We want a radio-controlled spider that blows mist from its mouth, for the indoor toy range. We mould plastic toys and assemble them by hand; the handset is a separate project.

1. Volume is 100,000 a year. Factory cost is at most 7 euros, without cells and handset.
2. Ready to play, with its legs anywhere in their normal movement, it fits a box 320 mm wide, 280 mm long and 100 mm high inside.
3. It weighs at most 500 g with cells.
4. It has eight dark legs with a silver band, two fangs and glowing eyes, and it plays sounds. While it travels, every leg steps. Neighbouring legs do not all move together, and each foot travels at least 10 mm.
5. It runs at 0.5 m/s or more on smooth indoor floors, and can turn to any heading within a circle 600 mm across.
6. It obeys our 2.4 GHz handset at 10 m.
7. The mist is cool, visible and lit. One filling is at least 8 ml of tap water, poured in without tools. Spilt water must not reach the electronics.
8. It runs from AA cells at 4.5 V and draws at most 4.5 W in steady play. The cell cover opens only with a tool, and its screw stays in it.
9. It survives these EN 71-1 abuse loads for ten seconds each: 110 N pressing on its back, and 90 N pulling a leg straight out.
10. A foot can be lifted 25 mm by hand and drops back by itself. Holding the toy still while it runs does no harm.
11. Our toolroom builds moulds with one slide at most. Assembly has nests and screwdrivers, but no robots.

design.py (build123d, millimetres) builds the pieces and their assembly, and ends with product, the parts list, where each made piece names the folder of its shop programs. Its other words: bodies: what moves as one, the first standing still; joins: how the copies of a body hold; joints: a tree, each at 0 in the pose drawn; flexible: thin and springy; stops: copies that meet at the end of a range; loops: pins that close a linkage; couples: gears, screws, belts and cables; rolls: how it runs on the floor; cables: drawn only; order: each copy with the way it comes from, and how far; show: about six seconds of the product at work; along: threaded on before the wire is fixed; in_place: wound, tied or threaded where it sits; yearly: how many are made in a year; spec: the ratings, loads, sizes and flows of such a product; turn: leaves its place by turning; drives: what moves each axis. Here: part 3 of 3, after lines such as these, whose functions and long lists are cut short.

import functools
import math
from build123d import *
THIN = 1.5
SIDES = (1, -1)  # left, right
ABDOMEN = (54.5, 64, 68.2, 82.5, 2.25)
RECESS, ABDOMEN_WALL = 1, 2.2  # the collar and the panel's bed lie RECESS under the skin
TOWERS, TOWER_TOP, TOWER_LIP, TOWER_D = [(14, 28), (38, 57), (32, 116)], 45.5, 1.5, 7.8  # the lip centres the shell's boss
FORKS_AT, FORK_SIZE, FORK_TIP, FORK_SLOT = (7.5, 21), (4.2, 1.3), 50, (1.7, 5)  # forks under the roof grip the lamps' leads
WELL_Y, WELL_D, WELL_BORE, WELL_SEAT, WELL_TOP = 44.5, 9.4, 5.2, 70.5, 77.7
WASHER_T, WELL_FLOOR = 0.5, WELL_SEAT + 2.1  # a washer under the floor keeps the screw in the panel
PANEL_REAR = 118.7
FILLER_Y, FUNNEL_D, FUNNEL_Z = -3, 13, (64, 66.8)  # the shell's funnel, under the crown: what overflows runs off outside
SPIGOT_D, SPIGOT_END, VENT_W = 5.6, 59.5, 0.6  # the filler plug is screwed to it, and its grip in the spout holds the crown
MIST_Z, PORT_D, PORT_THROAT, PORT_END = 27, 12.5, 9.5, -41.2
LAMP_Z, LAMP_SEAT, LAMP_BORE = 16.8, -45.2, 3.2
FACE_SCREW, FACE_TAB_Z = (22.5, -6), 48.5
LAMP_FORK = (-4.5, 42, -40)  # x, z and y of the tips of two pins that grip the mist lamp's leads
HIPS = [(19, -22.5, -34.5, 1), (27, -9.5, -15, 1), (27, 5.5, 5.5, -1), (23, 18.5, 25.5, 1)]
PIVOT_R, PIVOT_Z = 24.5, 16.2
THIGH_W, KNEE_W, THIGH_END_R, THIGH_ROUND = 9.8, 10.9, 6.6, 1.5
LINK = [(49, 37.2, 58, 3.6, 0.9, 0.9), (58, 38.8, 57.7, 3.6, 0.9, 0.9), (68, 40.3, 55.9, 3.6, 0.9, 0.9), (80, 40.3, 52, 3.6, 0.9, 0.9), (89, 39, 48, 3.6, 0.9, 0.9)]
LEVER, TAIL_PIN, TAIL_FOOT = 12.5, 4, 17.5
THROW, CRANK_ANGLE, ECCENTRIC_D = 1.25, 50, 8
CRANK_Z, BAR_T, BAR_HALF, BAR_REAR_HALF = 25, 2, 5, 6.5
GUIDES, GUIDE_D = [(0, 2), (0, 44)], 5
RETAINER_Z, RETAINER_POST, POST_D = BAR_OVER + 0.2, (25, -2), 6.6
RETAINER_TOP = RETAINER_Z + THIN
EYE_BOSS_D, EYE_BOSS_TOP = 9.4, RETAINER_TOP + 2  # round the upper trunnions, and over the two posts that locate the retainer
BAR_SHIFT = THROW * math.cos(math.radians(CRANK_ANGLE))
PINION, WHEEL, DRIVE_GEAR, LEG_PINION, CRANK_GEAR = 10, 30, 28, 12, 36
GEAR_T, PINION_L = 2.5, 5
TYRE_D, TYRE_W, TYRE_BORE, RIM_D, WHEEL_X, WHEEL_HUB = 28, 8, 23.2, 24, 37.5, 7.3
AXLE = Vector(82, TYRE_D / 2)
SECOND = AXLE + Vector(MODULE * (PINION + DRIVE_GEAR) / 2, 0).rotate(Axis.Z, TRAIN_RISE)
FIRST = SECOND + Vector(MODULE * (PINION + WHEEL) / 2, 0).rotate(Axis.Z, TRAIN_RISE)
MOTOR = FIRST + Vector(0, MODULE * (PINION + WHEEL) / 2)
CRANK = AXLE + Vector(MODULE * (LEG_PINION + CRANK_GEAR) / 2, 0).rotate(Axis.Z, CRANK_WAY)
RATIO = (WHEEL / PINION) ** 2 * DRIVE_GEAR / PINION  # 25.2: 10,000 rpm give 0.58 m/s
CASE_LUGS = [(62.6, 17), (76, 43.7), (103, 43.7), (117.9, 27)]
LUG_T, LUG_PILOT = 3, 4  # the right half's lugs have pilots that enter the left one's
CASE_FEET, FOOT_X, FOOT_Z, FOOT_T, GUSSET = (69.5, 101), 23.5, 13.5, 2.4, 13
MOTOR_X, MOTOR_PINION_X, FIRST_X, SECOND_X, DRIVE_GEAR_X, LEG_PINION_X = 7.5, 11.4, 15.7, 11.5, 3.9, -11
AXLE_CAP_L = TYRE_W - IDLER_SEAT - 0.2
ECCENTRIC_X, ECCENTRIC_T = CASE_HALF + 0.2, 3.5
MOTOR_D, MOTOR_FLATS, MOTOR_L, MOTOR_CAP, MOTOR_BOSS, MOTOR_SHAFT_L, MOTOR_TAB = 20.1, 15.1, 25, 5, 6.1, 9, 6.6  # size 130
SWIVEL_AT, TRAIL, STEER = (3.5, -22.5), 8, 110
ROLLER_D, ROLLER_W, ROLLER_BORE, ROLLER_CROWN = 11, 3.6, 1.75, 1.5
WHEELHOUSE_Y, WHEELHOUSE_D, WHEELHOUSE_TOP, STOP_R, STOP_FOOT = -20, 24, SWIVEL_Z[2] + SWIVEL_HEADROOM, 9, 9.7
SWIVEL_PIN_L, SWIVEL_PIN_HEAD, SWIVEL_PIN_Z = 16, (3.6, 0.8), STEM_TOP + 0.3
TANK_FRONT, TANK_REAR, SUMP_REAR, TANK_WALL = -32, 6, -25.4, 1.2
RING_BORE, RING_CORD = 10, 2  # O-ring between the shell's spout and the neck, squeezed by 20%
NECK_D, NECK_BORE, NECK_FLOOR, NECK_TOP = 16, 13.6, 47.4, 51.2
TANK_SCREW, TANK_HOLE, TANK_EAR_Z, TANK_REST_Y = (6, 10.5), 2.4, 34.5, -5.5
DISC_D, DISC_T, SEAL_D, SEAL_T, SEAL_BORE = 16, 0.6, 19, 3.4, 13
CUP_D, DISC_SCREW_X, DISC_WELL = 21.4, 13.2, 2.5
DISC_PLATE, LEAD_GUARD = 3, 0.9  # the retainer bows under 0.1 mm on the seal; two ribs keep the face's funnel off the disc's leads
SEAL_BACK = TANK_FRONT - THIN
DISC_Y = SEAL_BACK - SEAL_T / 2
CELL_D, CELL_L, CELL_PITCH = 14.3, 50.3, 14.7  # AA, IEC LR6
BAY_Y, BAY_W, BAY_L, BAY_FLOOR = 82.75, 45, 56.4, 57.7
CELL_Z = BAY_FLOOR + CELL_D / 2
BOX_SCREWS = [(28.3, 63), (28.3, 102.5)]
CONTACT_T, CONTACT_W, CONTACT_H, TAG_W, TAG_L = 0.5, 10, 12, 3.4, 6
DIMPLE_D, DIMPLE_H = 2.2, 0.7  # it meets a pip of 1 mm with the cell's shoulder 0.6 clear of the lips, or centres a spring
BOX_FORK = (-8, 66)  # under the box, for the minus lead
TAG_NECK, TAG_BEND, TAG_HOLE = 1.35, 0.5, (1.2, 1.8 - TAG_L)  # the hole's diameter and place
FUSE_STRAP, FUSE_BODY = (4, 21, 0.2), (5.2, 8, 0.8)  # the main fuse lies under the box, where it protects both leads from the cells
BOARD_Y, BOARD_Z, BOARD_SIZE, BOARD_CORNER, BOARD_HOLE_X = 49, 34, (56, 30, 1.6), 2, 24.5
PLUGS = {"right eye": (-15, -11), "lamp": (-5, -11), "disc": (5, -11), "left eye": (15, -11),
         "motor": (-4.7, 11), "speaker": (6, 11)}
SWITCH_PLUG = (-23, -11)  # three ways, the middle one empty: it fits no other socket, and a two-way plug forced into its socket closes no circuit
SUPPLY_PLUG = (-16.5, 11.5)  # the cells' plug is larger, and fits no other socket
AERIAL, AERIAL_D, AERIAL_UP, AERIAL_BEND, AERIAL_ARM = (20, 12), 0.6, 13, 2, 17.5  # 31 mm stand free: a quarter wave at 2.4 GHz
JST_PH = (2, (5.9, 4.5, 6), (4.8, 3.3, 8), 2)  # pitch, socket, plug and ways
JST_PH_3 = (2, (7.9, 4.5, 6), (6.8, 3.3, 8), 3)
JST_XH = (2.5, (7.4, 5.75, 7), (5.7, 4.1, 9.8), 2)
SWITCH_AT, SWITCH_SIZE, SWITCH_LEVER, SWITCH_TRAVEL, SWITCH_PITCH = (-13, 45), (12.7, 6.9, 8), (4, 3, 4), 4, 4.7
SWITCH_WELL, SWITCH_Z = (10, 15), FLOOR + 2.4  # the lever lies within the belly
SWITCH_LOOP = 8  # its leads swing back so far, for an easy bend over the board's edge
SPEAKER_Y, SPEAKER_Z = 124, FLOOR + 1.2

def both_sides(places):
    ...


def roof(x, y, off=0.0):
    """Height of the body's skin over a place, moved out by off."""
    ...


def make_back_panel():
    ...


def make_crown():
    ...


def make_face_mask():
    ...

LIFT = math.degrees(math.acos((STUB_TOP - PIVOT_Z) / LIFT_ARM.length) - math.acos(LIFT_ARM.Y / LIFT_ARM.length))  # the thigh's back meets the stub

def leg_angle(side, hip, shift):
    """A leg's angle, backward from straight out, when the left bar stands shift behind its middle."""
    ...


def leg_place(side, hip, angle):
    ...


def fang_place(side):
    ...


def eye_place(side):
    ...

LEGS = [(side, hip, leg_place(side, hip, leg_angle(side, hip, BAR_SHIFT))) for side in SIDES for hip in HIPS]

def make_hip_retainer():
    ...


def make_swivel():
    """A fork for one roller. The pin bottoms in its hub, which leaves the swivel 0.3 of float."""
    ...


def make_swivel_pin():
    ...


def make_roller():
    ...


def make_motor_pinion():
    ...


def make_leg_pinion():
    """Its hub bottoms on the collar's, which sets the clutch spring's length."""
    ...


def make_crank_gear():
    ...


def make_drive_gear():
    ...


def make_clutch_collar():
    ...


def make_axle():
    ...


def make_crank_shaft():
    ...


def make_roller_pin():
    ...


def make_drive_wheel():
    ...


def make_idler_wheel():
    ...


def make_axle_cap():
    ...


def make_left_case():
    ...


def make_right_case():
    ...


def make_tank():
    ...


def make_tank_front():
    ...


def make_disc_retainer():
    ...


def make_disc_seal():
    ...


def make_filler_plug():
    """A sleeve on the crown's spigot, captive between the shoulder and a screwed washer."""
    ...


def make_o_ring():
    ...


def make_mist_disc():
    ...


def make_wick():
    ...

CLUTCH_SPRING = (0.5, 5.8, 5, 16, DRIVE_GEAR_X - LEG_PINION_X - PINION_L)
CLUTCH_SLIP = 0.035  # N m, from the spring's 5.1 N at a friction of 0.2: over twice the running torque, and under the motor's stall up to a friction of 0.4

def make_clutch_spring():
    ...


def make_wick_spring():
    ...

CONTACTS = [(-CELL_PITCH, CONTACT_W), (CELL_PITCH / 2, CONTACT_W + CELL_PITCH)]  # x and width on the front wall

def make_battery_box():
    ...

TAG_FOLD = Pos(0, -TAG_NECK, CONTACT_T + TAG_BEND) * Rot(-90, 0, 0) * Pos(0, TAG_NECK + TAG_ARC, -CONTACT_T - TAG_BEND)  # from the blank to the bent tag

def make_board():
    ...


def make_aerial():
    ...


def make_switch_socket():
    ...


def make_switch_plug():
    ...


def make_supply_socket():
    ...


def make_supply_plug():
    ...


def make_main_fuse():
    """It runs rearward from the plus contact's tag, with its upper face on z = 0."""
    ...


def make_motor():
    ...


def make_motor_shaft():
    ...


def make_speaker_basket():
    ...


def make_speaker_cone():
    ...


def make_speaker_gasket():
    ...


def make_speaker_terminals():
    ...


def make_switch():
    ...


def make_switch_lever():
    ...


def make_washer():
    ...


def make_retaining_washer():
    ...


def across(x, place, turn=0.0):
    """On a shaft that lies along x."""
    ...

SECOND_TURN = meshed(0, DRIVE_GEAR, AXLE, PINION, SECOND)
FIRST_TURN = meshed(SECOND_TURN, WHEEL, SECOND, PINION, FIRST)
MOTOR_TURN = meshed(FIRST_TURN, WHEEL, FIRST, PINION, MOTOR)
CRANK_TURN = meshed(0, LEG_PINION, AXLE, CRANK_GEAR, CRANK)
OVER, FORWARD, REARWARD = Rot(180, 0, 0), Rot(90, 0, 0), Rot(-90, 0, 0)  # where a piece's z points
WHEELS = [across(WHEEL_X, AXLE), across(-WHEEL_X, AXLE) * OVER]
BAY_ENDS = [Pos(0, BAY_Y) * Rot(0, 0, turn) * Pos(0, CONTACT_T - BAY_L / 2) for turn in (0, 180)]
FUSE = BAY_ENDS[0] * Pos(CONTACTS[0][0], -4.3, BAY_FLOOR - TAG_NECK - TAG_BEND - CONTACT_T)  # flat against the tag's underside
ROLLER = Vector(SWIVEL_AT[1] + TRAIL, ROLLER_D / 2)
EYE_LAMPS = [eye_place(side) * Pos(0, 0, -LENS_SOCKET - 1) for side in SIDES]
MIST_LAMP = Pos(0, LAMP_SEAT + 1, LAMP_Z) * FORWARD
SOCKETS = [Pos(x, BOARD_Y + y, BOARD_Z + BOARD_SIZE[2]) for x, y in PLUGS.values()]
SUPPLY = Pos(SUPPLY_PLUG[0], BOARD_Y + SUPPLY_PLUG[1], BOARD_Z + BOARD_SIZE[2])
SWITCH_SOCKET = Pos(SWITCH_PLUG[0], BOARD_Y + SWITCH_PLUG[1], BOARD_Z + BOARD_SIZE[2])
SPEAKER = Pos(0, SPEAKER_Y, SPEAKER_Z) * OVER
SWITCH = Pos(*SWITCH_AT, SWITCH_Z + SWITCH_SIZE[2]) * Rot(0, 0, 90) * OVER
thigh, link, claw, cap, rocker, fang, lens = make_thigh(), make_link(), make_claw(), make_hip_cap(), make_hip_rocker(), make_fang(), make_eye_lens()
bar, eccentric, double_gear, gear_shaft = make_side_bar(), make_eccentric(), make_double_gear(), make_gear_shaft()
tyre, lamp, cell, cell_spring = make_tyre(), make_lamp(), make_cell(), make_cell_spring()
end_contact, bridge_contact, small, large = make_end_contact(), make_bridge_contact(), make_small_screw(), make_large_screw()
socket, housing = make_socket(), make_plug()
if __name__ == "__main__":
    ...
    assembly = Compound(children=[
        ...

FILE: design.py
        Location() * make_back_panel(),  # Back panel-1
        Location() * make_crown(),  # Crown-1
        Location() * make_face_mask(),  # Face-1
        *[eye_place(side) * lens for side in SIDES],  # Eye lens
        *[fang_place(side) * fang for side in SIDES],  # Fang
        *[place * thigh for *_, place in LEGS],  # Thigh
        *[place * link for *_, place in LEGS],  # Link
        *[place * claw for *_, place in LEGS],  # Claw
        *[place * Pos(PIVOT_R, side * THIGH_W / 2, PIVOT_Z) * Rot(-90 * side, 0, 0) * cap for *_, place in LEGS for side in SIDES],  # Hip cap
        *[place * rocker for *_, place in LEGS],  # Hip rocker
        *[Pos(0, side * BAR_SHIFT, CRANK_Z) * Rot(0, 90 - 90 * side, 0) * bar for side in SIDES],  # Side bar
        Location() * make_hip_retainer(),  # Hip retainer-1
        across(0, (0, 0)) * make_left_case(),  # Left case-1
        across(0, (0, 0)) * make_right_case(),  # Right case-1
        across(MOTOR_X, MOTOR) * make_motor(),  # Motor-1
        across(MOTOR_X, MOTOR) * make_motor_shaft(),  # Motor shaft-1
        across(MOTOR_PINION_X + PINION_L, MOTOR, MOTOR_TURN) * OVER * make_motor_pinion(),  # Motor pinion-1
        across(FIRST_X, FIRST, FIRST_TURN) * double_gear,  # Double gear-1
        across(SECOND_X, SECOND, SECOND_TURN) * double_gear,  # Double gear-2
        *[across(0, place) * gear_shaft for place in (FIRST, SECOND)],  # Gear shaft
        across(0, AXLE) * make_axle(),  # Axle-1
        across(DRIVE_GEAR_X, AXLE) * make_drive_gear(),  # Drive gear-1
        across(DRIVE_GEAR_X + GEAR_T, AXLE) * make_clutch_collar(),  # Clutch collar-1
        across(DRIVE_GEAR_X - CLUTCH_SPRING[4], AXLE) * make_clutch_spring(),  # Clutch spring-1
        across(LEG_PINION_X, AXLE) * make_leg_pinion(),  # Leg pinion-1
        across(0, CRANK, CRANK_ANGLE) * make_crank_shaft(),  # Crank shaft-1
        across(LEG_PINION_X + 1, CRANK, CRANK_TURN) * make_crank_gear(),  # Crank gear-1
        across(ECCENTRIC_X, CRANK, CRANK_ANGLE) * eccentric,  # Eccentric-1
        across(-ECCENTRIC_X, CRANK, CRANK_ANGLE + 180) * OVER * eccentric,  # Eccentric-2
        WHEELS[0] * make_drive_wheel(),  # Drive wheel-1
        WHEELS[1] * make_idler_wheel(),  # Idler wheel-1
        across(AXLE_CAP_L - WHEEL_X - TYRE_W, AXLE) * OVER * make_axle_cap(),  # Axle cap-1
        *[place * tyre for place in WHEELS],  # Tyre
        Pos(*SWIVEL_AT) * make_swivel(),  # Swivel-1
        Pos(*SWIVEL_AT, SWIVEL_PIN_Z) * make_swivel_pin(),  # Swivel pin-1
        across(SWIVEL_AT[0], ROLLER) * make_roller_pin(),  # Roller pin-1
        across(SWIVEL_AT[0] - ROLLER_W / 2, ROLLER) * make_roller(),  # Roller-1
        Location() * make_tank(),  # Tank-1
        Location() * make_tank_front(),  # Tank front-1
        Pos(0, DISC_Y, MIST_Z) * FORWARD * make_disc_seal(),  # Disc seal-1
        Pos(0, DISC_Y, MIST_Z) * FORWARD * make_mist_disc(),  # Mist disc-1
        Pos(0, SEAL_BACK - SEAL_T, MIST_Z) * FORWARD * make_disc_retainer(),  # Disc retainer-1
        Pos(0, DISC_Y + DISC_T / 2, MIST_Z) * REARWARD * make_wick(),  # Wick-1
        Pos(0, SUMP_REAR - TANK_WALL, MIST_Z) * FORWARD * make_wick_spring(),  # Wick spring-1
        Pos(0, FILLER_Y, NECK_FLOOR + RING_CORD / 2) * make_o_ring(),  # Neck ring-1
        Pos(0, FILLER_Y, SPIGOT_END + 0.1) * make_filler_plug(),  # Filler plug-1
        Pos(0, FILLER_Y, SPIGOT_END) * OVER * make_washer(),  # Washer-1
        Pos(0, FILLER_Y, SPIGOT_END - WASHER_T) * OVER * small,  # Filler screw-1
        Location() * make_battery_box(),  # Battery box-1
        *[end * Pos(CONTACTS[0][0], 0, BAY_FLOOR) * FORWARD * end_contact for end in BAY_ENDS],  # End contact
        *[end * Pos(CONTACTS[1][0], 0, BAY_FLOOR) * FORWARD * bridge_contact for end in BAY_ENDS],  # Bridge contact
        FUSE * make_main_fuse(),  # Main fuse-1
        *[BAY_ENDS[k % 2 == 0] * Pos((1 - k) * CELL_PITCH, 0, CELL_Z) * REARWARD * cell_spring for k in range(3)],  # Cell spring
        *[BAY_ENDS[k % 2] * Pos((k - 1) * CELL_PITCH, CELL_L + DIMPLE_H, CELL_Z) * FORWARD * cell for k in range(3)],  # Cell
        Pos(0, BOARD_Y, BOARD_Z) * make_board(),  # Board-1
        Pos(AERIAL[0], BOARD_Y + AERIAL[1], BOARD_Z - 1) * make_aerial(),  # Aerial-1
        *[place * socket for place in SOCKETS],  # Socket
        *[place * housing for place in SOCKETS],  # Plug
        SWITCH_SOCKET * make_switch_socket(),  # Switch socket-1
        SWITCH_SOCKET * make_switch_plug(),  # Switch plug-1
        SUPPLY * make_supply_socket(),  # Supply socket-1
        SUPPLY * make_supply_plug(),  # Supply plug-1
        SPEAKER * make_speaker_basket(),  # Speaker basket-1
        SPEAKER * make_speaker_cone(),  # Speaker cone-1
        SPEAKER * make_speaker_gasket(),  # Speaker gasket-1
        SPEAKER * make_speaker_terminals(),  # Speaker terminals-1
        SWITCH * make_switch(),  # Switch-1
        SWITCH * make_switch_lever(),  # Switch lever-1
        *[place * lamp for place in EYE_LAMPS],  # Eye lamp
        MIST_LAMP * lamp,  # Mist lamp-1
        *[Pos(*at, TOWER_TOP - THIN) * OVER * large for at in both_sides(TOWERS)],  # Body screw
        Pos(0, WELL_Y, WELL_SEAT) * make_retaining_washer(),  # Retaining washer-1
        Pos(0, WELL_Y, WELL_FLOOR) * large,  # Panel screw-1
        *[Pos(*at, FACE_TAB_Z) * OVER * small for at in both_sides([FACE_SCREW])],  # Face screw
        *[Pos(*at, BAY_FLOOR - THIN) * OVER * small for at in both_sides(BOX_SCREWS)],  # Box screw
        *[Pos(*at, z) * small for z, places in ((EYE_BOSS_TOP, both_sides([RETAINER_POST])), (RETAINER_TOP, GUIDES)) for at in places],  # Retainer screw
        *[across(LUG_T, at) * small for at in CASE_LUGS],  # Case screw
        *[Pos(*at, FOOT_Z + FOOT_T + 0.15) * small for at in both_sides([(FOOT_X, y) for y in CASE_FEET])],  # Foot screw
        *[Pos(*at, TANK_EAR_Z + 1.57) * small for at in both_sides([TANK_SCREW])],  # Tank screw
        *[Pos(side * DISC_SCREW_X, TANK_FRONT + DISC_WELL, MIST_Z) * REARWARD * small for side in SIDES],  # Disc screw
        *[Pos(side * BOARD_HOLE_X, BOARD_Y, BOARD_Z + BOARD_SIZE[2]) * small for side in SIDES],  # Board screw
    ])


# ---- The product

def made(name, material, finish, **more):
    return {name: {"folder": name.lower().replace(" ", "_"), "material": material, "finish": finish, **more}}


def copies(name, count):
    return [f"{name}-{k + 1}" for k in range(count)]


def put(names, way=None, travel=40):
    return {"put": [names] if isinstance(names, str) else names, **({"from": list(way), "travel": travel} if way else {})}


def hinge(name, on, at, axis, **more):
    return {"name": name, "type": "hinge", "on": on, "moves": name, "at": list(at), "axis": list(axis), **more}


def shaft_hinge(name, place, on="chassis"):
    return hinge(name, on, (0, place.X, place.Y), (1, 0, 0))


def lead(colour, d, *corners):
    """A wire from corner to corner, bent to a radius of over three diameters."""
    corners = [Vector(corner) for corner in corners]
    ways = [(b - a).normalized() for a, b in zip(corners, corners[1:])]
    through = [(corners[0], ways[0])]
    for corner, a, b in zip(corners[1:], ways, ways[1:]):
        reach = max(4.5 * d * math.tan(math.radians(a.get_angle(b)) / 2), 1)
        through += [(corner - a * reach, a), (corner + b * reach, b)]
    through.append((corners[-1], ways[-1]))
    return {"d": d, "finish": f"{colour} plastic", "through": [["chassis", list(point), list(way)] for point, way in through]}


def plug(name, pin):
    """Where lead 1 or 2 leaves the board: its pad, at one end of the socket, and its first corner over the plug."""
    (x, y), (pitch, _, size, ways) = {"battery": (SUPPLY_PLUG, JST_XH), "switch": (SWITCH_PLUG, JST_PH_3)}.get(name) or (PLUGS[name], JST_PH)
    return [(x + pitch * (ways - 1) * (pin - 1.5), BOARD_Y + y, BOARD_Z + BOARD_SIZE[2] + z) for z in (0, size[2] + 3.7 + 1.3 * pin)]


def pair(name, d, colours, way, ends):
    """Two leads from a plug, side by side along a way, each to its own end."""
    return [lead(colours[k], d, *plug(name, k + 1), *[(x + (k - 0.5) * 1.2 * d, y, z + (k - 0.5) * 1.2 * d) for x, y, z in way], *ends[k]) for k in (0, 1)]


def through_fork(side, depth):
    return [(side * FORKS_AT[0], FORKS_AT[1] + y, FORK_TIP + depth) for y in (3, -3)]


def lamp_leads(place):
    return [[(place * Pos(x, 0, z)).position for z in (-5.5, -3)] for x in (-1.27, 1.27)]


WHITE, GREY, DARK, NATURAL = "#f3f3f0 plastic", "#7b7f84 plastic", "#26282e plastic", "#ece8dc plastic"
POM, STEEL = "acetal (POM)", "cold-heading steel C10C"
ABOVE, BELOW, LEFT, RIGHT, FRONT, REAR = (0, 0, 1), (0, 0, -1), (1, 0, 0), (-1, 0, 0), (0, -1, 0), (0, 1, 0)
NAMES = [f"{'left' if side > 0 else 'right'} {k + 1}" for side in SIDES for k in range(len(HIPS))]
BARS = {1: "left bar", -1: "right bar"}
MOTOR_NAME, SWITCH_NAME = "small brushed DC motor 130, 3.7 V, 13000 rpm", "slide switch SPDT, 12.7 x 6.9, 4 mm travel, lever 4"
SPEAKER_NAME = "small loudspeaker 28 x 5, 8 ohm, 0.5 W"
TAGS = [(FUSE * Pos(0, FUSE_STRAP[1] - 2, -FUSE_STRAP[2])).position,
        (BAY_ENDS[1] * Pos(CONTACTS[0][0], 0, BAY_FLOOR) * FORWARD * TAG_FOLD * Pos(0, TAG_HOLE[1], CONTACT_T / 2)).position]  # plus, at the fuse's far end, and minus
SWITCH_PINS = [(SWITCH * Pos(x, -0.2, -2)).position for x in (-SWITCH_PITCH, 0)]

product = {
    "name": "Radio-controlled mist spider",
    "yearly": 100000,
    "pieces": {
        **made("Belly tray", "ABS", WHITE), **made("Top shell", "ABS", WHITE), **made("Crown", "ABS", WHITE),
        **made("Fang", "PVC", WHITE),  # a plasticised toy grade of about 90 Shore A, which folds at a knock
        **made("Back panel", "ABS", GREY), **made("Face", "ABS", GREY), **made("Eye lens", "PC", "#8c0f12 plastic"),
        **made("Thigh", "ABS", DARK), **made("Link", "ABS", "#c9cacd paint"), **made("Claw", "ABS", DARK), **made("Hip cap", "ABS", DARK),
        **made("Hip rocker", POM, DARK), **made("Side bar", POM, NATURAL), **made("Hip retainer", "ABS", DARK),
        **made("Left case", POM, DARK), **made("Right case", POM, DARK),
        **made("Motor pinion", POM, NATURAL), **made("Double gear", "PA6", NATURAL), **made("Drive gear", POM, NATURAL),
        **made("Clutch collar", "PA6", NATURAL), **made("Leg pinion", "PA6", NATURAL), **made("Crank gear", POM, NATURAL), **made("Eccentric", "PA6", NATURAL),
        **made("Axle", "bolt steel 23MnB4", "zinc steel"), **made("Crank shaft", STEEL, "zinc steel"), **made("Gear shaft", STEEL, "zinc steel"), **made("Roller pin", STEEL, "zinc steel"),
        **made("Swivel pin", STEEL, "zinc steel"),
        **made("Drive wheel", "ABS", WHITE), **made("Idler wheel", POM, WHITE), **made("Axle cap", "PA6", NATURAL),
        **made("Tyre", "TPE", "#d8d8d4 plastic"), **made("Swivel", POM, DARK), **made("Roller", "TPU", DARK),
        **made("Tank", "ABS", NATURAL), **made("Tank front", "ABS", NATURAL), **made("Disc retainer", "ABS", DARK),
        **made("Disc seal", "silicone", NATURAL), **made("Filler plug", "silicone", NATURAL), **made("Battery box", "ABS", WHITE),
        **made("End contact", "brass C260", "nickel", set=True), **made("Bridge contact", "brass C260", "nickel", set=True), **made("Aerial", "copper", "tin"),
        **made("Clutch spring", "spring steel", "steel"), **made("Wick spring", "stainless steel 304", "stainless steel"), **made("Cell spring", "spring steel", "nickel"),
        **made("Board", "FR4", "green"),
        "Motor": {"bought": MOTOR_NAME, "material": "steel", "finish": "zinc steel", "grams": 16.6},
        "Motor shaft": {"bought": MOTOR_NAME, "material": "steel", "finish": "steel", "grams": 0.27},
        "Switch": {"bought": SWITCH_NAME, "material": "zinc steel", "finish": "zinc steel", "grams": 1.54},
        "Switch lever": {"bought": SWITCH_NAME, "material": "pom", "finish": "black plastic", "grams": 0.3},
        "Speaker basket": {"bought": SPEAKER_NAME, "material": "zinc steel", "finish": "zinc steel", "grams": 5.2},
        "Speaker cone": {"bought": SPEAKER_NAME, "material": "paper or polyester film", "finish": "black", "grams": 0.16, "flexible": True},
        "Speaker gasket": {"bought": SPEAKER_NAME, "material": "grey board", "finish": "grey", "grams": 0.08},
        "Speaker terminals": {"bought": SPEAKER_NAME, "material": "epoxy board with solder pads", "finish": "green", "grams": 0.03},
        "Mist disc": {"bought": "piezo mesh atomiser disc 16 mm, 110 kHz, 1.5 W", "material": "stainless steel", "finish": "stainless steel", "grams": 0.6},
        "Wick": {"bought": "cotton wick rod 6 mm", "material": "felt", "finish": "white", "grams": 0.05},
        "Eye lamp": {"bought": "LED 3 mm red, 20 mA", "material": "epoxy", "finish": "#ff2a10 plastic", "grams": 0.15},
        "Mist lamp": {"bought": "LED 3 mm blue, 20 mA", "material": "epoxy", "finish": "#2a50ff plastic", "grams": 0.15},
        "Socket": {"bought": "JST PH header, 2 pins, upright, 2 A", "material": "nylon", "finish": "white plastic", "grams": 0.15},
        "Plug": {"bought": "JST PH plug, 2 crimp contacts, 2 A", "material": "nylon", "finish": "white plastic", "grams": 0.12},
        "Switch socket": {"bought": "JST PH header, 3 pins, upright, 2 A", "material": "nylon", "finish": "white plastic", "grams": 0.2},
        "Switch plug": {"bought": "JST PH plug, 3 ways, 2 crimp contacts, 2 A", "material": "nylon", "finish": "white plastic", "grams": 0.14},
        "Supply socket": {"bought": "JST XH header, 2 pins, upright, 3 A", "material": "nylon", "finish": "white plastic", "grams": 0.3},
        "Supply plug": {"bought": "JST XH plug, 2 crimp contacts, 3 A", "material": "nylon", "finish": "white plastic", "grams": 0.22},
        "Main fuse": {"bought": "resettable strap fuse 1.1 A, 21 x 5.2", "material": "nickel", "finish": "nickel", "grams": 0.3},
        "Cell": {"bought": "CELL AA", "grams": 23},
        "Neck ring": {"bought": f"ORING {RING_BORE}x{RING_CORD}", "material": "silicone"},
        "Washer": {"bought": "NYLON M3"},
        "Filler screw": {"bought": "TAPPING 2.3x8", "material": "stainless steel", "finish": "stainless steel"},
        "Retaining washer": {"bought": "nylon retaining washer for a 2.6 mm screw", "material": "nylon", "finish": "white plastic", "grams": 0.01},
        **{f"{name} screw": {"bought": "TAPPING 2.6x8"} for name in ("Body", "Panel")},
        **{f"{name} screw": {"bought": "TAPPING 2.3x8"} for name in ("Face", "Box", "Retainer", "Case", "Foot", "Tank", "Disc", "Board")},
    },
    "bodies": {
        "chassis": ["Belly tray-1"],
        "axle": ["Axle-1", "Drive gear-1", "Clutch collar-1", "Clutch spring-1", "Leg pinion-1", "Drive wheel-1", "Tyre-1", "Axle cap-1"],
        "idler": ["Idler wheel-1", "Tyre-2"],
        "second gear": ["Double gear-2", "Gear shaft-2"],
        "first gear": ["Double gear-1", "Gear shaft-1"],
        "rotor": ["Motor shaft-1", "Motor pinion-1"],
        "crank": ["Crank shaft-1", "Crank gear-1", *copies("Eccentric", 2)],
        "left bar": ["Side bar-1"],
        "right bar": ["Side bar-2"],
        **{f"hip {name}": [f"Hip rocker-{k}"] for k, name in enumerate(NAMES, 1)},
        **{f"leg {name}": [f"Thigh-{k}", f"Link-{k}", f"Claw-{k}", f"Hip cap-{2 * k - 1}", f"Hip cap-{2 * k}"] for k, name in enumerate(NAMES, 1)},
        "swivel": ["Swivel-1", "Swivel pin-1"],
        "roller": ["Roller pin-1", "Roller-1"],
        "switch": ["Switch lever-1"],
    },
    "joins": [
        *[[f"Link-{k}", f"{name}-{k}", "glue"] for k in range(1, 9) for name in ("Thigh", "Claw")],
        *[[f"Hip cap-{k}", f"Thigh-{(k + 1) // 2}", "glue"] for k in range(1, 17)],
        *[join for k in (1, 2) for join in (
            [f"Fang-{k}", "Belly tray-1", "glue"], [f"Eye lens-{k}", "Face-1", "glue"], [f"Eye lamp-{k}", f"Eye lens-{k}", "glue"],
            [f"Double gear-{k}", f"Gear shaft-{k}", "press"], [f"Eccentric-{k}", "Crank shaft-1", "press"])],
        ["Roller-1", "Roller pin-1", "press"], ["Swivel pin-1", "Swivel-1", "press"],
        *[[f"{name}-1", "Axle-1", "press"] for name in ("Clutch collar", "Leg pinion", "Drive wheel", "Axle cap")], ["Crank gear-1", "Crank shaft-1", "press"],
        ["Motor pinion-1", "Motor shaft-1", "press"],
        ["Tyre-1", "Drive wheel-1", "press"], ["Tyre-2", "Idler wheel-1", "press"],  # stretched on
        *[[f"{name} contact-{k}", "Battery box-1", "stake"] for name in ("End", "Bridge") for k in (1, 2)],  # their tags are bent over
        ["Cell spring-1", "Bridge contact-2", "solder"], ["Cell spring-2", "Bridge contact-1", "solder"], ["Cell spring-3", "End contact-2", "solder"],
        ["Main fuse-1", "End contact-1", "solder"],
        ["Tank front-1", "Tank-1", "weld"], ["Filler plug-1", "Crown-1", "press"],
        ["Filler plug-1", "Top shell-1", "press"],  # pushed in by hand, and pulled out with the crown at each filling
        *[[f"Socket-{k}", "Board-1", "solder"] for k in range(1, len(PLUGS) + 1)], *[[f"{name} socket-1", "Board-1", "solder"] for name in ("Switch", "Supply")], ["Aerial-1", "Board-1", "solder"],
        *[[f"Plug-{k}", f"Socket-{k}", "press"] for k in range(1, len(PLUGS) + 1)], *[[f"{name} plug-1", f"{name} socket-1", "press"] for name in ("Switch", "Supply")],  # a friction lock that parts by hand
        ["Mist lamp-1", "Face-1", "glue"], ["Speaker gasket-1", "Belly tray-1", "glue"], ["Switch-1", "Belly tray-1", "glue"],
    ],
    "joints": [
        shaft_hinge("axle", AXLE), shaft_hinge("second gear", SECOND), shaft_hinge("first gear", FIRST), shaft_hinge("rotor", MOTOR), shaft_hinge("crank", CRANK),
        hinge("idler", "chassis", (-WHEEL_X, AXLE.X, AXLE.Y), LEFT),  # it runs free on the axle, whose axis it shares
        *[{"name": name, "type": "slide", "on": "chassis", "moves": name, "at": [0, GUIDES[0][1], CRANK_Z], "axis": [0, side, 0], "range": [-THROW - BAR_SHIFT, THROW - BAR_SHIFT]} for side, name in BARS.items()],
        *[hinge(f"hip {name}", "chassis", (side * hip[0], hip[1], PIVOT_Z), (0, 0, side), range=sorted(leg_angle(side, hip, end) - leg_angle(side, hip, BAR_SHIFT) for end in (-THROW, THROW)))
          for name, (side, hip, place) in zip(NAMES, LEGS)],
        *[hinge(f"leg {name}", f"hip {name}", (place * Pos(PIVOT_R, 0, PIVOT_Z)).position, -place.y_axis.direction, range=[0, LIFT], holds_by="load") for name, (*_, place) in zip(NAMES, LEGS)],
        hinge("swivel", "chassis", (*SWIVEL_AT, WHEELHOUSE_TOP), ABOVE, range=[0, STEER], holds_by="load"),
        hinge("roller", "swivel", (SWIVEL_AT[0], ROLLER.X, ROLLER.Y), LEFT),
        {"name": "switch", "type": "slide", "on": "chassis", "moves": "switch", "at": [*SWITCH_AT, SWITCH_Z], "axis": list(REAR), "range": [0, SWITCH_TRAVEL]},
    ],
    "stops": [
        *[{"joint": f"leg {name}", "at": at, "between": [f"Thigh-{k}", f"Hip rocker-{k}"]} for k, name in enumerate(NAMES, 1) for at in (0, LIFT)],
        *[{"joint": "swivel", "at": at, "between": ["Swivel-1", "Belly tray-1"]} for at in (0, STEER)],
    ],
    "couples": [
        {"follows": "second gear", "drive": "axle", "ratio": -DRIVE_GEAR / PINION, "between": ["Double gear-2", "Drive gear-1"]},
        {"follows": "first gear", "drive": "second gear", "ratio": -WHEEL / PINION, "between": ["Double gear-1", "Double gear-2"]},
        {"follows": "rotor", "drive": "first gear", "ratio": -WHEEL / PINION, "between": ["Motor pinion-1", "Double gear-1"]},
        {"follows": "crank", "drive": "axle", "ratio": -LEG_PINION / CRANK_GEAR, "between": ["Crank gear-1", "Leg pinion-1"]},
    ],
    "loops": [
        *[{"between": [name, "crank"], "type": "slot", "along": list(ABOVE), "axis": list(LEFT),
           "at": list((across(side * (ECCENTRIC_X + ECCENTRIC_T / 2), CRANK, CRANK_ANGLE) * Pos(side * THROW, 0)).position)} for side, name in BARS.items()],
        *[{"between": [BARS[side * hip[3]], f"hip {name}"], "type": "slot", "along": list(leg_place(side, hip, hip[2]).x_axis.direction), "axis": list(ABOVE),
           "at": list((place * Pos(-LEVER, 0, CRANK_Z + side * hip[3] * (BAR_T / 2 + 0.1))).position)} for name, (side, hip, place) in zip(NAMES, LEGS)],
    ],
    # Under load the cells give some 3.8 V. The motor then gives 0.7 mN m at 10,000 rpm, and 3 at stall; three moulded stages pass on 73%, and the clutch caps the peak.
    "drives": [{"joint": "axle", "by": ["Motor-1", "Motor shaft-1"], "rated": round(0.0007 * RATIO * 0.73, 3), "peak": CLUTCH_SLIP, "speed": round(60000 / RATIO)}],
    "rolls": {"along": list(FRONT), "wheels": [["axle", "Tyre-1"], ["idler", "Tyre-2"], ["roller", "Roller-1"]], "driven_by": "axle"},
    # Rails: 4.5 V, 1 A from three AA cells, through the 1.1 A main fuse at their plus contact (battery plug), the polarity guard Q5 and the slide switch (switch plug); 3.3 V, 30 mA from U3 for receiver U1.
    # Motor: H-bridge Q6 to Q9 and a 0.75 A resettable fuse, 0.45 A running and 1.6 A at the start (motor plug); it coasts to rest before it reverses, and R8 and R9 keep the bridge off while U1 starts.
    # Disc: Q1, whose gate D1 clamps, with L1 and L2, 45 V peak to peak at 110 kHz, 0.3 A (disc plug). Speaker: sound chip U2 and Q4, 0.1 A (speaker plug).
    # Eyes and mist lamp: Q2 and Q3 through resistors, 13 mA each (eye and lamp plugs). The switch cuts all, and the motor stops when the signal ends.
    # Hot melt relieves each soldered end. The leads to the cells, eyes and lamp are pressed into the top's forks before it goes on.
    # From the forks to the board they are 50 longer than drawn, so that the top can be lifted to unplug them; that loop folds over the board
    "cables": [
        lead("red", 1.1, *plug("battery", 1), TAGS[0]),
        lead("black", 1.1, *plug("battery", 2), *[(BOX_FORK[0], BOX_FORK[1] + y, BAY_FLOOR - 4.5) for y in (-3, 4)], (13, 107, 52), TAGS[1]),
        *[lead("orange", 1.1, *plug("switch", k), *[(-BOARD_SIZE[0] / 2 - 2.5, pin.Y + back, z) for back, z in ((SWITCH_LOOP, 46), (0, pin.Z))], pin) for k, pin in enumerate(SWITCH_PINS, 1)],
        *pair("motor", 1.1, ("red", "black"), [(-9, 74, 49)], [[(-28.5, MOTOR.X + y, 47), (-28.5, MOTOR.X + y, MOTOR.Y), (MOTOR_X - MOTOR_L - 3, MOTOR.X + y, MOTOR.Y)] for y in (-MOTOR_TAB, MOTOR_TAB)]),
        *pair("speaker", 0.8, ("yellow", "yellow"), [(6, 112, 45)], [[(x, SPEAKER_Y + 9, z) for z in (38, SPEAKER_Z + 3.9)] for x in (-1.4, 1.4)]),
        *[cable for side, name, place in zip(SIDES, ("left eye", "right eye"), EYE_LAMPS)
          for cable in pair(name, 0.8, ("red", "white"), [(side * FORKS_AT[0], 31.5, 49), *through_fork(side, 1.5), (side * 14.8, 9, 46)], lamp_leads(place))],
        *pair("disc", 0.6, ("red", "black"), [(3, 27, 48), (3, 14, 49), (10, 3, 49.5), (10, -12, 49.5), (0, -36, 49.5)],
              [[*[(x, SEAL_BACK - SEAL_T - DISC_PLATE - 0.5, MIST_Z + z) for z in (14, 4.9)], (x, DISC_Y - DISC_T / 2, MIST_Z + 4.9)] for x in (-0.5, 0.5)]),
        *pair("lamp", 0.6, ("blue", "white"), [(-6, 31, 51), *through_fork(-1, 3.5), (-9.5, 8, 54), (-9.5, -16, 54), (LAMP_FORK[0], -36, 51),
                                               *[(LAMP_FORK[0], -41.8, LAMP_FORK[1] + z) for z in (2.5, -3)], (-7.4, -41.8, 32), (-7.4, -41.8, 24.5)],
              [[(x / 2 - 2.5, -41.8, 18.8 + x / 2), (x, -41.8, LAMP_Z)] for x in (-1.27, 1.27)]),
    ],
    "order": [
        *[{"group": f"leg {name}", "steps": [
            put(f"Thigh-{k}"), put(f"Link-{k}", BELOW), put(f"Claw-{k}", ABOVE, 60), put(f"Hip rocker-{k}", BELOW),
            put(f"Hip cap-{2 * k - 1}", place.y_axis.direction, 10), put(f"Hip cap-{2 * k}", -place.y_axis.direction, 10)]} for k, (name, (*_, place)) in enumerate(zip(NAMES, LEGS), 1)],
        {"group": "axle", "steps": [put("Axle-1"), put("Clutch collar-1", LEFT, 50), put("Drive gear-1", RIGHT, 55), put("Clutch spring-1", RIGHT, 55), put("Leg pinion-1", RIGHT, 45)]},
        *[{"group": f"gear {k}", "steps": [put(f"Gear shaft-{k}"), put(f"Double gear-{k}", LEFT, 20)]} for k in (1, 2)],
        *[{"group": f"wheel {k}", "steps": [put(wheel), put(f"Tyre-{k}", way, 20)]} for k, wheel, way in ((1, "Drive wheel-1", RIGHT), (2, "Idler wheel-1", LEFT))],
        {"group": "crank", "steps": [put("Crank shaft-1"), put("Crank gear-1", RIGHT, 25)]},
        {"group": "motor", "steps": [put(["Motor-1", "Motor shaft-1"]), put("Motor pinion-1", LEFT, 10)]},
        {"group": "gearbox", "steps": [
            put("Right case-1"), put("@motor", LEFT), put("@crank", LEFT), put("@axle", LEFT, 90), put("@gear 2", LEFT, 70), put("@gear 1", LEFT, 70), put("Left case-1", LEFT, 50),
            put(copies("Case screw", 4), LEFT, 50), put("Eccentric-1", LEFT, 30), put("Eccentric-2", RIGHT, 30), put("@wheel 1", LEFT, 25), put("@wheel 2", RIGHT, 25),
            put("Axle cap-1", RIGHT, 10)]},
        {"group": "swivel", "steps": [put("Swivel-1"), put("Roller-1", REAR, 12), put("Roller pin-1", LEFT, 10)]},
        {"group": "disc", "steps": [put("Mist disc-1"), {"put": ["Disc seal-1"], "in_place": "opened"}]},
        {"group": "mist unit", "steps": [
            put("Tank-1"), put("Tank front-1", FRONT, 15), put("Wick spring-1", FRONT, 20), put("Wick-1", FRONT, 15), put("@disc", FRONT, 10),
            put("Disc retainer-1", FRONT, 10), put(copies("Disc screw", 2), REAR, 55), put("Neck ring-1", ABOVE, 10)]},
        {"group": "face", "steps": [
            put("Face-1"), *[put(f"Eye lens-{k}", place.z_axis.direction, 15) for k, place in enumerate(EYE_LAMPS, 1)],
            *[put(f"Eye lamp-{k}", -place.z_axis.direction, 12) for k, place in enumerate(EYE_LAMPS, 1)], put("Mist lamp-1", REAR)]},
        *[{"group": contact, "steps": [put(contact), put(f"Cell spring-{k}", way, 8)]} for k, contact, way in ((1, "Bridge contact-2", FRONT), (2, "Bridge contact-1", REAR), (3, "End contact-2", FRONT))],
        {"group": "battery box", "steps": [put("Battery box-1"), *[put(name, ABOVE, 35) for name in ("End contact-1", "@End contact-2", "@Bridge contact-1", "@Bridge contact-2")], put("Main fuse-1", BELOW, 15)]},

        {"group": "top", "steps": [
            put("Top shell-1"), put("@battery box", BELOW, 70), put(copies("Box screw", 4), BELOW, 50), put("@face", FRONT, 30), put(copies("Face screw", 2), BELOW, 50)]},
        {"group": "board", "steps": [put("Board-1"), put(copies("Socket", len(PLUGS)), ABOVE, 10), put(["Switch socket-1", "Supply socket-1"], ABOVE, 10), put("Aerial-1", ABOVE, 20)]},
        {"group": "crown", "steps": [put("Crown-1"), put("Filler plug-1", BELOW, 15), put("Washer-1", BELOW, 15), put("Filler screw-1", BELOW, 20)]},
        put("Belly tray-1"), put("@swivel", BELOW, 25), put("Swivel pin-1", ABOVE),  # greased, as are all bearings
        put(["Switch-1", "Switch lever-1"], ABOVE, 50), put([f"Speaker {name}-1" for name in ("basket", "cone", "gasket", "terminals")], ABOVE, 50), put("@gearbox", ABOVE, 55), put(copies("Foot screw", 4), ABOVE, 50),
        *[put(f"@leg {name}", ABOVE, 65) for name in NAMES],  # the tray lies in a nest, whose pockets for the claws set each leg's angle
        put("Side bar-2", ABOVE, 45), put("Side bar-1", ABOVE, 45), put("Hip retainer-1", ABOVE), put(copies("Retainer screw", 4), ABOVE, 45),
        put(copies("Fang", 2), ABOVE, 60), put("@mist unit", ABOVE, 55), put(copies("Tank screw", 2), ABOVE), put("@board", ABOVE), put(copies("Board screw", 2), ABOVE),
        put([*copies("Plug", len(PLUGS)), "Switch plug-1", "Supply plug-1"], ABOVE, 20),  # the top's four go in while it is held over the tray
        put("@top", ABOVE, 70), put(copies("Body screw", 6), BELOW, 60), put("@crown", ABOVE), put(copies("Cell", 3), ABOVE),
        put("Retaining washer-1", ABOVE, 25),  # it is pushed on the screw under the panel, and the three go on as one
        {"put": ["Back panel-1"], "turn": {"at": [0, PANEL_REAR, roof(0, PANEL_REAR, -ABDOMEN_WALL)], "axis": list(RIGHT), "angle": 5}, "path": [[0, -2.5, 1.65], [0, 0, 40]]},
        put("Panel screw-1", ABOVE, 25),
    ],
    "show": [
        {"light": True, "seconds": 0.5},
        {"move": {"axle": 2520}, "seconds": 3, "steady": True},
        {"move": {"swivel": STEER}, "seconds": 0.4},
        {"move": {"axle": 1400}, "seconds": 1.5, "steady": True},
        {"move": {"swivel": 0, **{f"leg {name}": 15 for name in NAMES}}, "seconds": 0.5},
        {"move": {f"leg {name}": 0 for name in NAMES}, "seconds": 0.4},
    ],
    # From fangs to tail it is 220 long; how far the front claws reach beyond that depends on their stride.
    "spec": {
        "size": [290, None, 90], "grams": 366 + 3 * 23, "volts": 4.5, "watts": 4.5,
        # A toy's abuse (EN 71-1), for ten seconds: 110 N pressing on its back, and 90 N pulling a leg straight out by its link. Across the claw a leg bears about 25 N.
        "loads": [{"on": "Back panel-1", "newtons": 110, "way": list(BELOW), "at": [0, ABDOMEN[3], roof(0, ABDOMEN[3])]},
                  {"on": "Link-3", "newtons": 90, "way": list(LEGS[2][2].x_axis.direction), "at": list((LEGS[2][2] * Pos(LINK[2][0], 0, sum(LINK[2][1:3]) / 2)).position)}],
    },
}
